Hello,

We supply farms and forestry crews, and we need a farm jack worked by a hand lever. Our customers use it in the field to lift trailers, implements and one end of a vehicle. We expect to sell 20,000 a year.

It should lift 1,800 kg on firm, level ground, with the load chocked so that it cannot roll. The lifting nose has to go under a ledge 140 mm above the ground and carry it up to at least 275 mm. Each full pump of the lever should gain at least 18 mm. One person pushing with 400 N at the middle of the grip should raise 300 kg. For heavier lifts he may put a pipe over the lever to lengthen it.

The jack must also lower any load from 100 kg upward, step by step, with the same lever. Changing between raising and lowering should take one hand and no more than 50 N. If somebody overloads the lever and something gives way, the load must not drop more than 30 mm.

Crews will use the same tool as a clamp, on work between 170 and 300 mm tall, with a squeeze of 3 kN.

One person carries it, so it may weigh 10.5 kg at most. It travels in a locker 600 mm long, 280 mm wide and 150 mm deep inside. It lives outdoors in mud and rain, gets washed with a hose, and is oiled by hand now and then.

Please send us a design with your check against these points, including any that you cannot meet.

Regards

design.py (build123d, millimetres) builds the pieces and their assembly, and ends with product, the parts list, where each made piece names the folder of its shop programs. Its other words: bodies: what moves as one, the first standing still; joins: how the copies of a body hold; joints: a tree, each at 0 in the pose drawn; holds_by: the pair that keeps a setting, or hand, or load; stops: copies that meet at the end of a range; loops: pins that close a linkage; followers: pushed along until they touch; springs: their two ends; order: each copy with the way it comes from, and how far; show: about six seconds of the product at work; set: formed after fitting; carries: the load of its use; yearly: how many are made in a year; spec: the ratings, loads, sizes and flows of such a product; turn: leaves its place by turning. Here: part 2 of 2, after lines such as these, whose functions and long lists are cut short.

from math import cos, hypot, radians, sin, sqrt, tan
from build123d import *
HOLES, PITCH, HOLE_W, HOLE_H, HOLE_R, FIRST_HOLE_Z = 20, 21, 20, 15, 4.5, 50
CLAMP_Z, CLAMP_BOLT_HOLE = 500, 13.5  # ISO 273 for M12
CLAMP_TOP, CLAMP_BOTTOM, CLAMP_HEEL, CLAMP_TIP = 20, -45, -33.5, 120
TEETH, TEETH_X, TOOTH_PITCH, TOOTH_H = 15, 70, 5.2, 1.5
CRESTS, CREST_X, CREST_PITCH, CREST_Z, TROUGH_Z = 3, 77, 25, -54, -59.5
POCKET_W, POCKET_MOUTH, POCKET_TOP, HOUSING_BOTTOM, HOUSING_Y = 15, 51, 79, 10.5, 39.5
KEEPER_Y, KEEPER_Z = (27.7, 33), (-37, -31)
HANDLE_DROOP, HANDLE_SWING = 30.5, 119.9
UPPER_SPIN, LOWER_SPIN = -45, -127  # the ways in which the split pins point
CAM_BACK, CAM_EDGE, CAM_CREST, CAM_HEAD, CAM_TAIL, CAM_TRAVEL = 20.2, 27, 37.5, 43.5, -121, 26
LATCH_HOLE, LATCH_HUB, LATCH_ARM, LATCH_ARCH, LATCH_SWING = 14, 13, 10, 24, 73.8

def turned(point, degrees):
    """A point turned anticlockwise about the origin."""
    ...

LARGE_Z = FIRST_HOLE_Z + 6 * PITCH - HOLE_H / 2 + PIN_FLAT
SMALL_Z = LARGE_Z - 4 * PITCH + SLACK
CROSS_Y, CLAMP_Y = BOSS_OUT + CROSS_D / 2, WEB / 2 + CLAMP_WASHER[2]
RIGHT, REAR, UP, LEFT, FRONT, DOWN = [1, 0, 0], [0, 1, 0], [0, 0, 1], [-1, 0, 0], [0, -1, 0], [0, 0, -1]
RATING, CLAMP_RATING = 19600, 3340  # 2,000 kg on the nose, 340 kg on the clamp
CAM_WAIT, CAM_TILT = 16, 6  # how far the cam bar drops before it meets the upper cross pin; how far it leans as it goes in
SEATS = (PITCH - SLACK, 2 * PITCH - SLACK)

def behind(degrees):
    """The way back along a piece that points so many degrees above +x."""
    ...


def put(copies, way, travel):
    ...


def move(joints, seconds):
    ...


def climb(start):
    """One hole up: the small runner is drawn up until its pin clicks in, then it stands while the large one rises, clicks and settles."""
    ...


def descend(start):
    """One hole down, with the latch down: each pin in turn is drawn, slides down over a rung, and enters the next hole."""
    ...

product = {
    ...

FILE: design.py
    # Base and handle are coated as soon as they are welded, and the springs are held squeezed while cam bar and cross pins go in
    "order": [
        {"put": ["Base plate-1"]}, put("Heel block-1", UP, 30), put("Base socket-1", UP, 30), put("Bar-1", UP, 40),
        put("Base bolt-1", REAR, 60), put("Base washer-1", FRONT, 30), put("Base nut-1", FRONT, 30),
        {"group": "runners", "steps": [
            {"put": ["Large runner-1"]}, put("Small runner-1", LEFT, 80), {"put": ["Reversing spring-1"], "path": [[0, 0, POCKET_MOUTH - POCKET_TOP - 0.5], [0, 30, 0]]},
            {"put": ["Cam bar-1"], "turn": {"at": [0, CAM_BACK, SMALL_Z + KEEPER_Z[0]], "axis": LEFT, "angle": CAM_TILT}, "path": [[0, *turned((0, 220), -CAM_TILT)]]},
            put("Latch-1", REAR, 40), put("Latch washer-1", REAR, 30), put("Latch screw, thread lock-1", REAR, 30)]},
        put("@runners", UP, 490),
        put("Climbing spring-1 + Climbing spring-2", DOWN, 30), put("Climbing pin-1 + Climbing pin-2", REAR, 75), put("Cross pin-1 + Cross pin-2", RIGHT, 60),
        put("Link-1", LEFT, 60), put("Lower link pin-1", REAR, 60), put("Washer-3", FRONT, 20), put("Split pin-2", behind(LOWER_SPIN), 30),
        {"group": "handle", "steps": [{"put": ["Handle fork-1"]}, put("Handle tube-1", behind(HANDLE_DROOP), 30), put("Grip-1", behind(HANDLE_DROOP), 100)]},
        put("@handle", behind(HANDLE_DROOP), 100),
        put("Pivot bolt-1", REAR, 80), put("Washer-1", FRONT, 30), put("Pivot nut-1", FRONT, 30),
        put("Upper link pin-1", REAR, 70), put("Washer-2", FRONT, 20), put("Split pin-1", behind(UPPER_SPIN), 30),
        put("Clamp washer-1", REAR, 30), put("Top clamp-1", REAR, 30), put("Clamp bolt-1", REAR, 50), put("Clamp nut-1", FRONT, 30),
    ],
    "show": [*climb(0), *climb(PITCH), *climb(2 * PITCH), move({"step": SEATS[1] + 2}, 0.5), move({"latch": LATCH_SWING}, 0.4),
             *descend(3 * PITCH), *descend(2 * PITCH)],
    "carries": [{"on": ["Large runner-1"], "newtons": RATING}],
    "spec": {
        "use": "outdoor",
        "work": [{"drive": "handle", "by": "arm", "out": "step", "travel": 2 * PITCH, "newtons": 3000},
                 {"drive": "latch", "by": "hand", "out": "cam bar", "travel": CAM_WAIT}],
        "loads": [{"on": "Large runner-1", "newtons": RATING, "way": DOWN, "at": [CREST_X, 0, LARGE_Z + CREST_Z]},
                  {"on": "Top clamp-1", "newtons": CLAMP_RATING, "way": UP, "at": [TEETH_X, CLAMP_Y, CLAMP_Z + CLAMP_BOTTOM]}],
    },
}
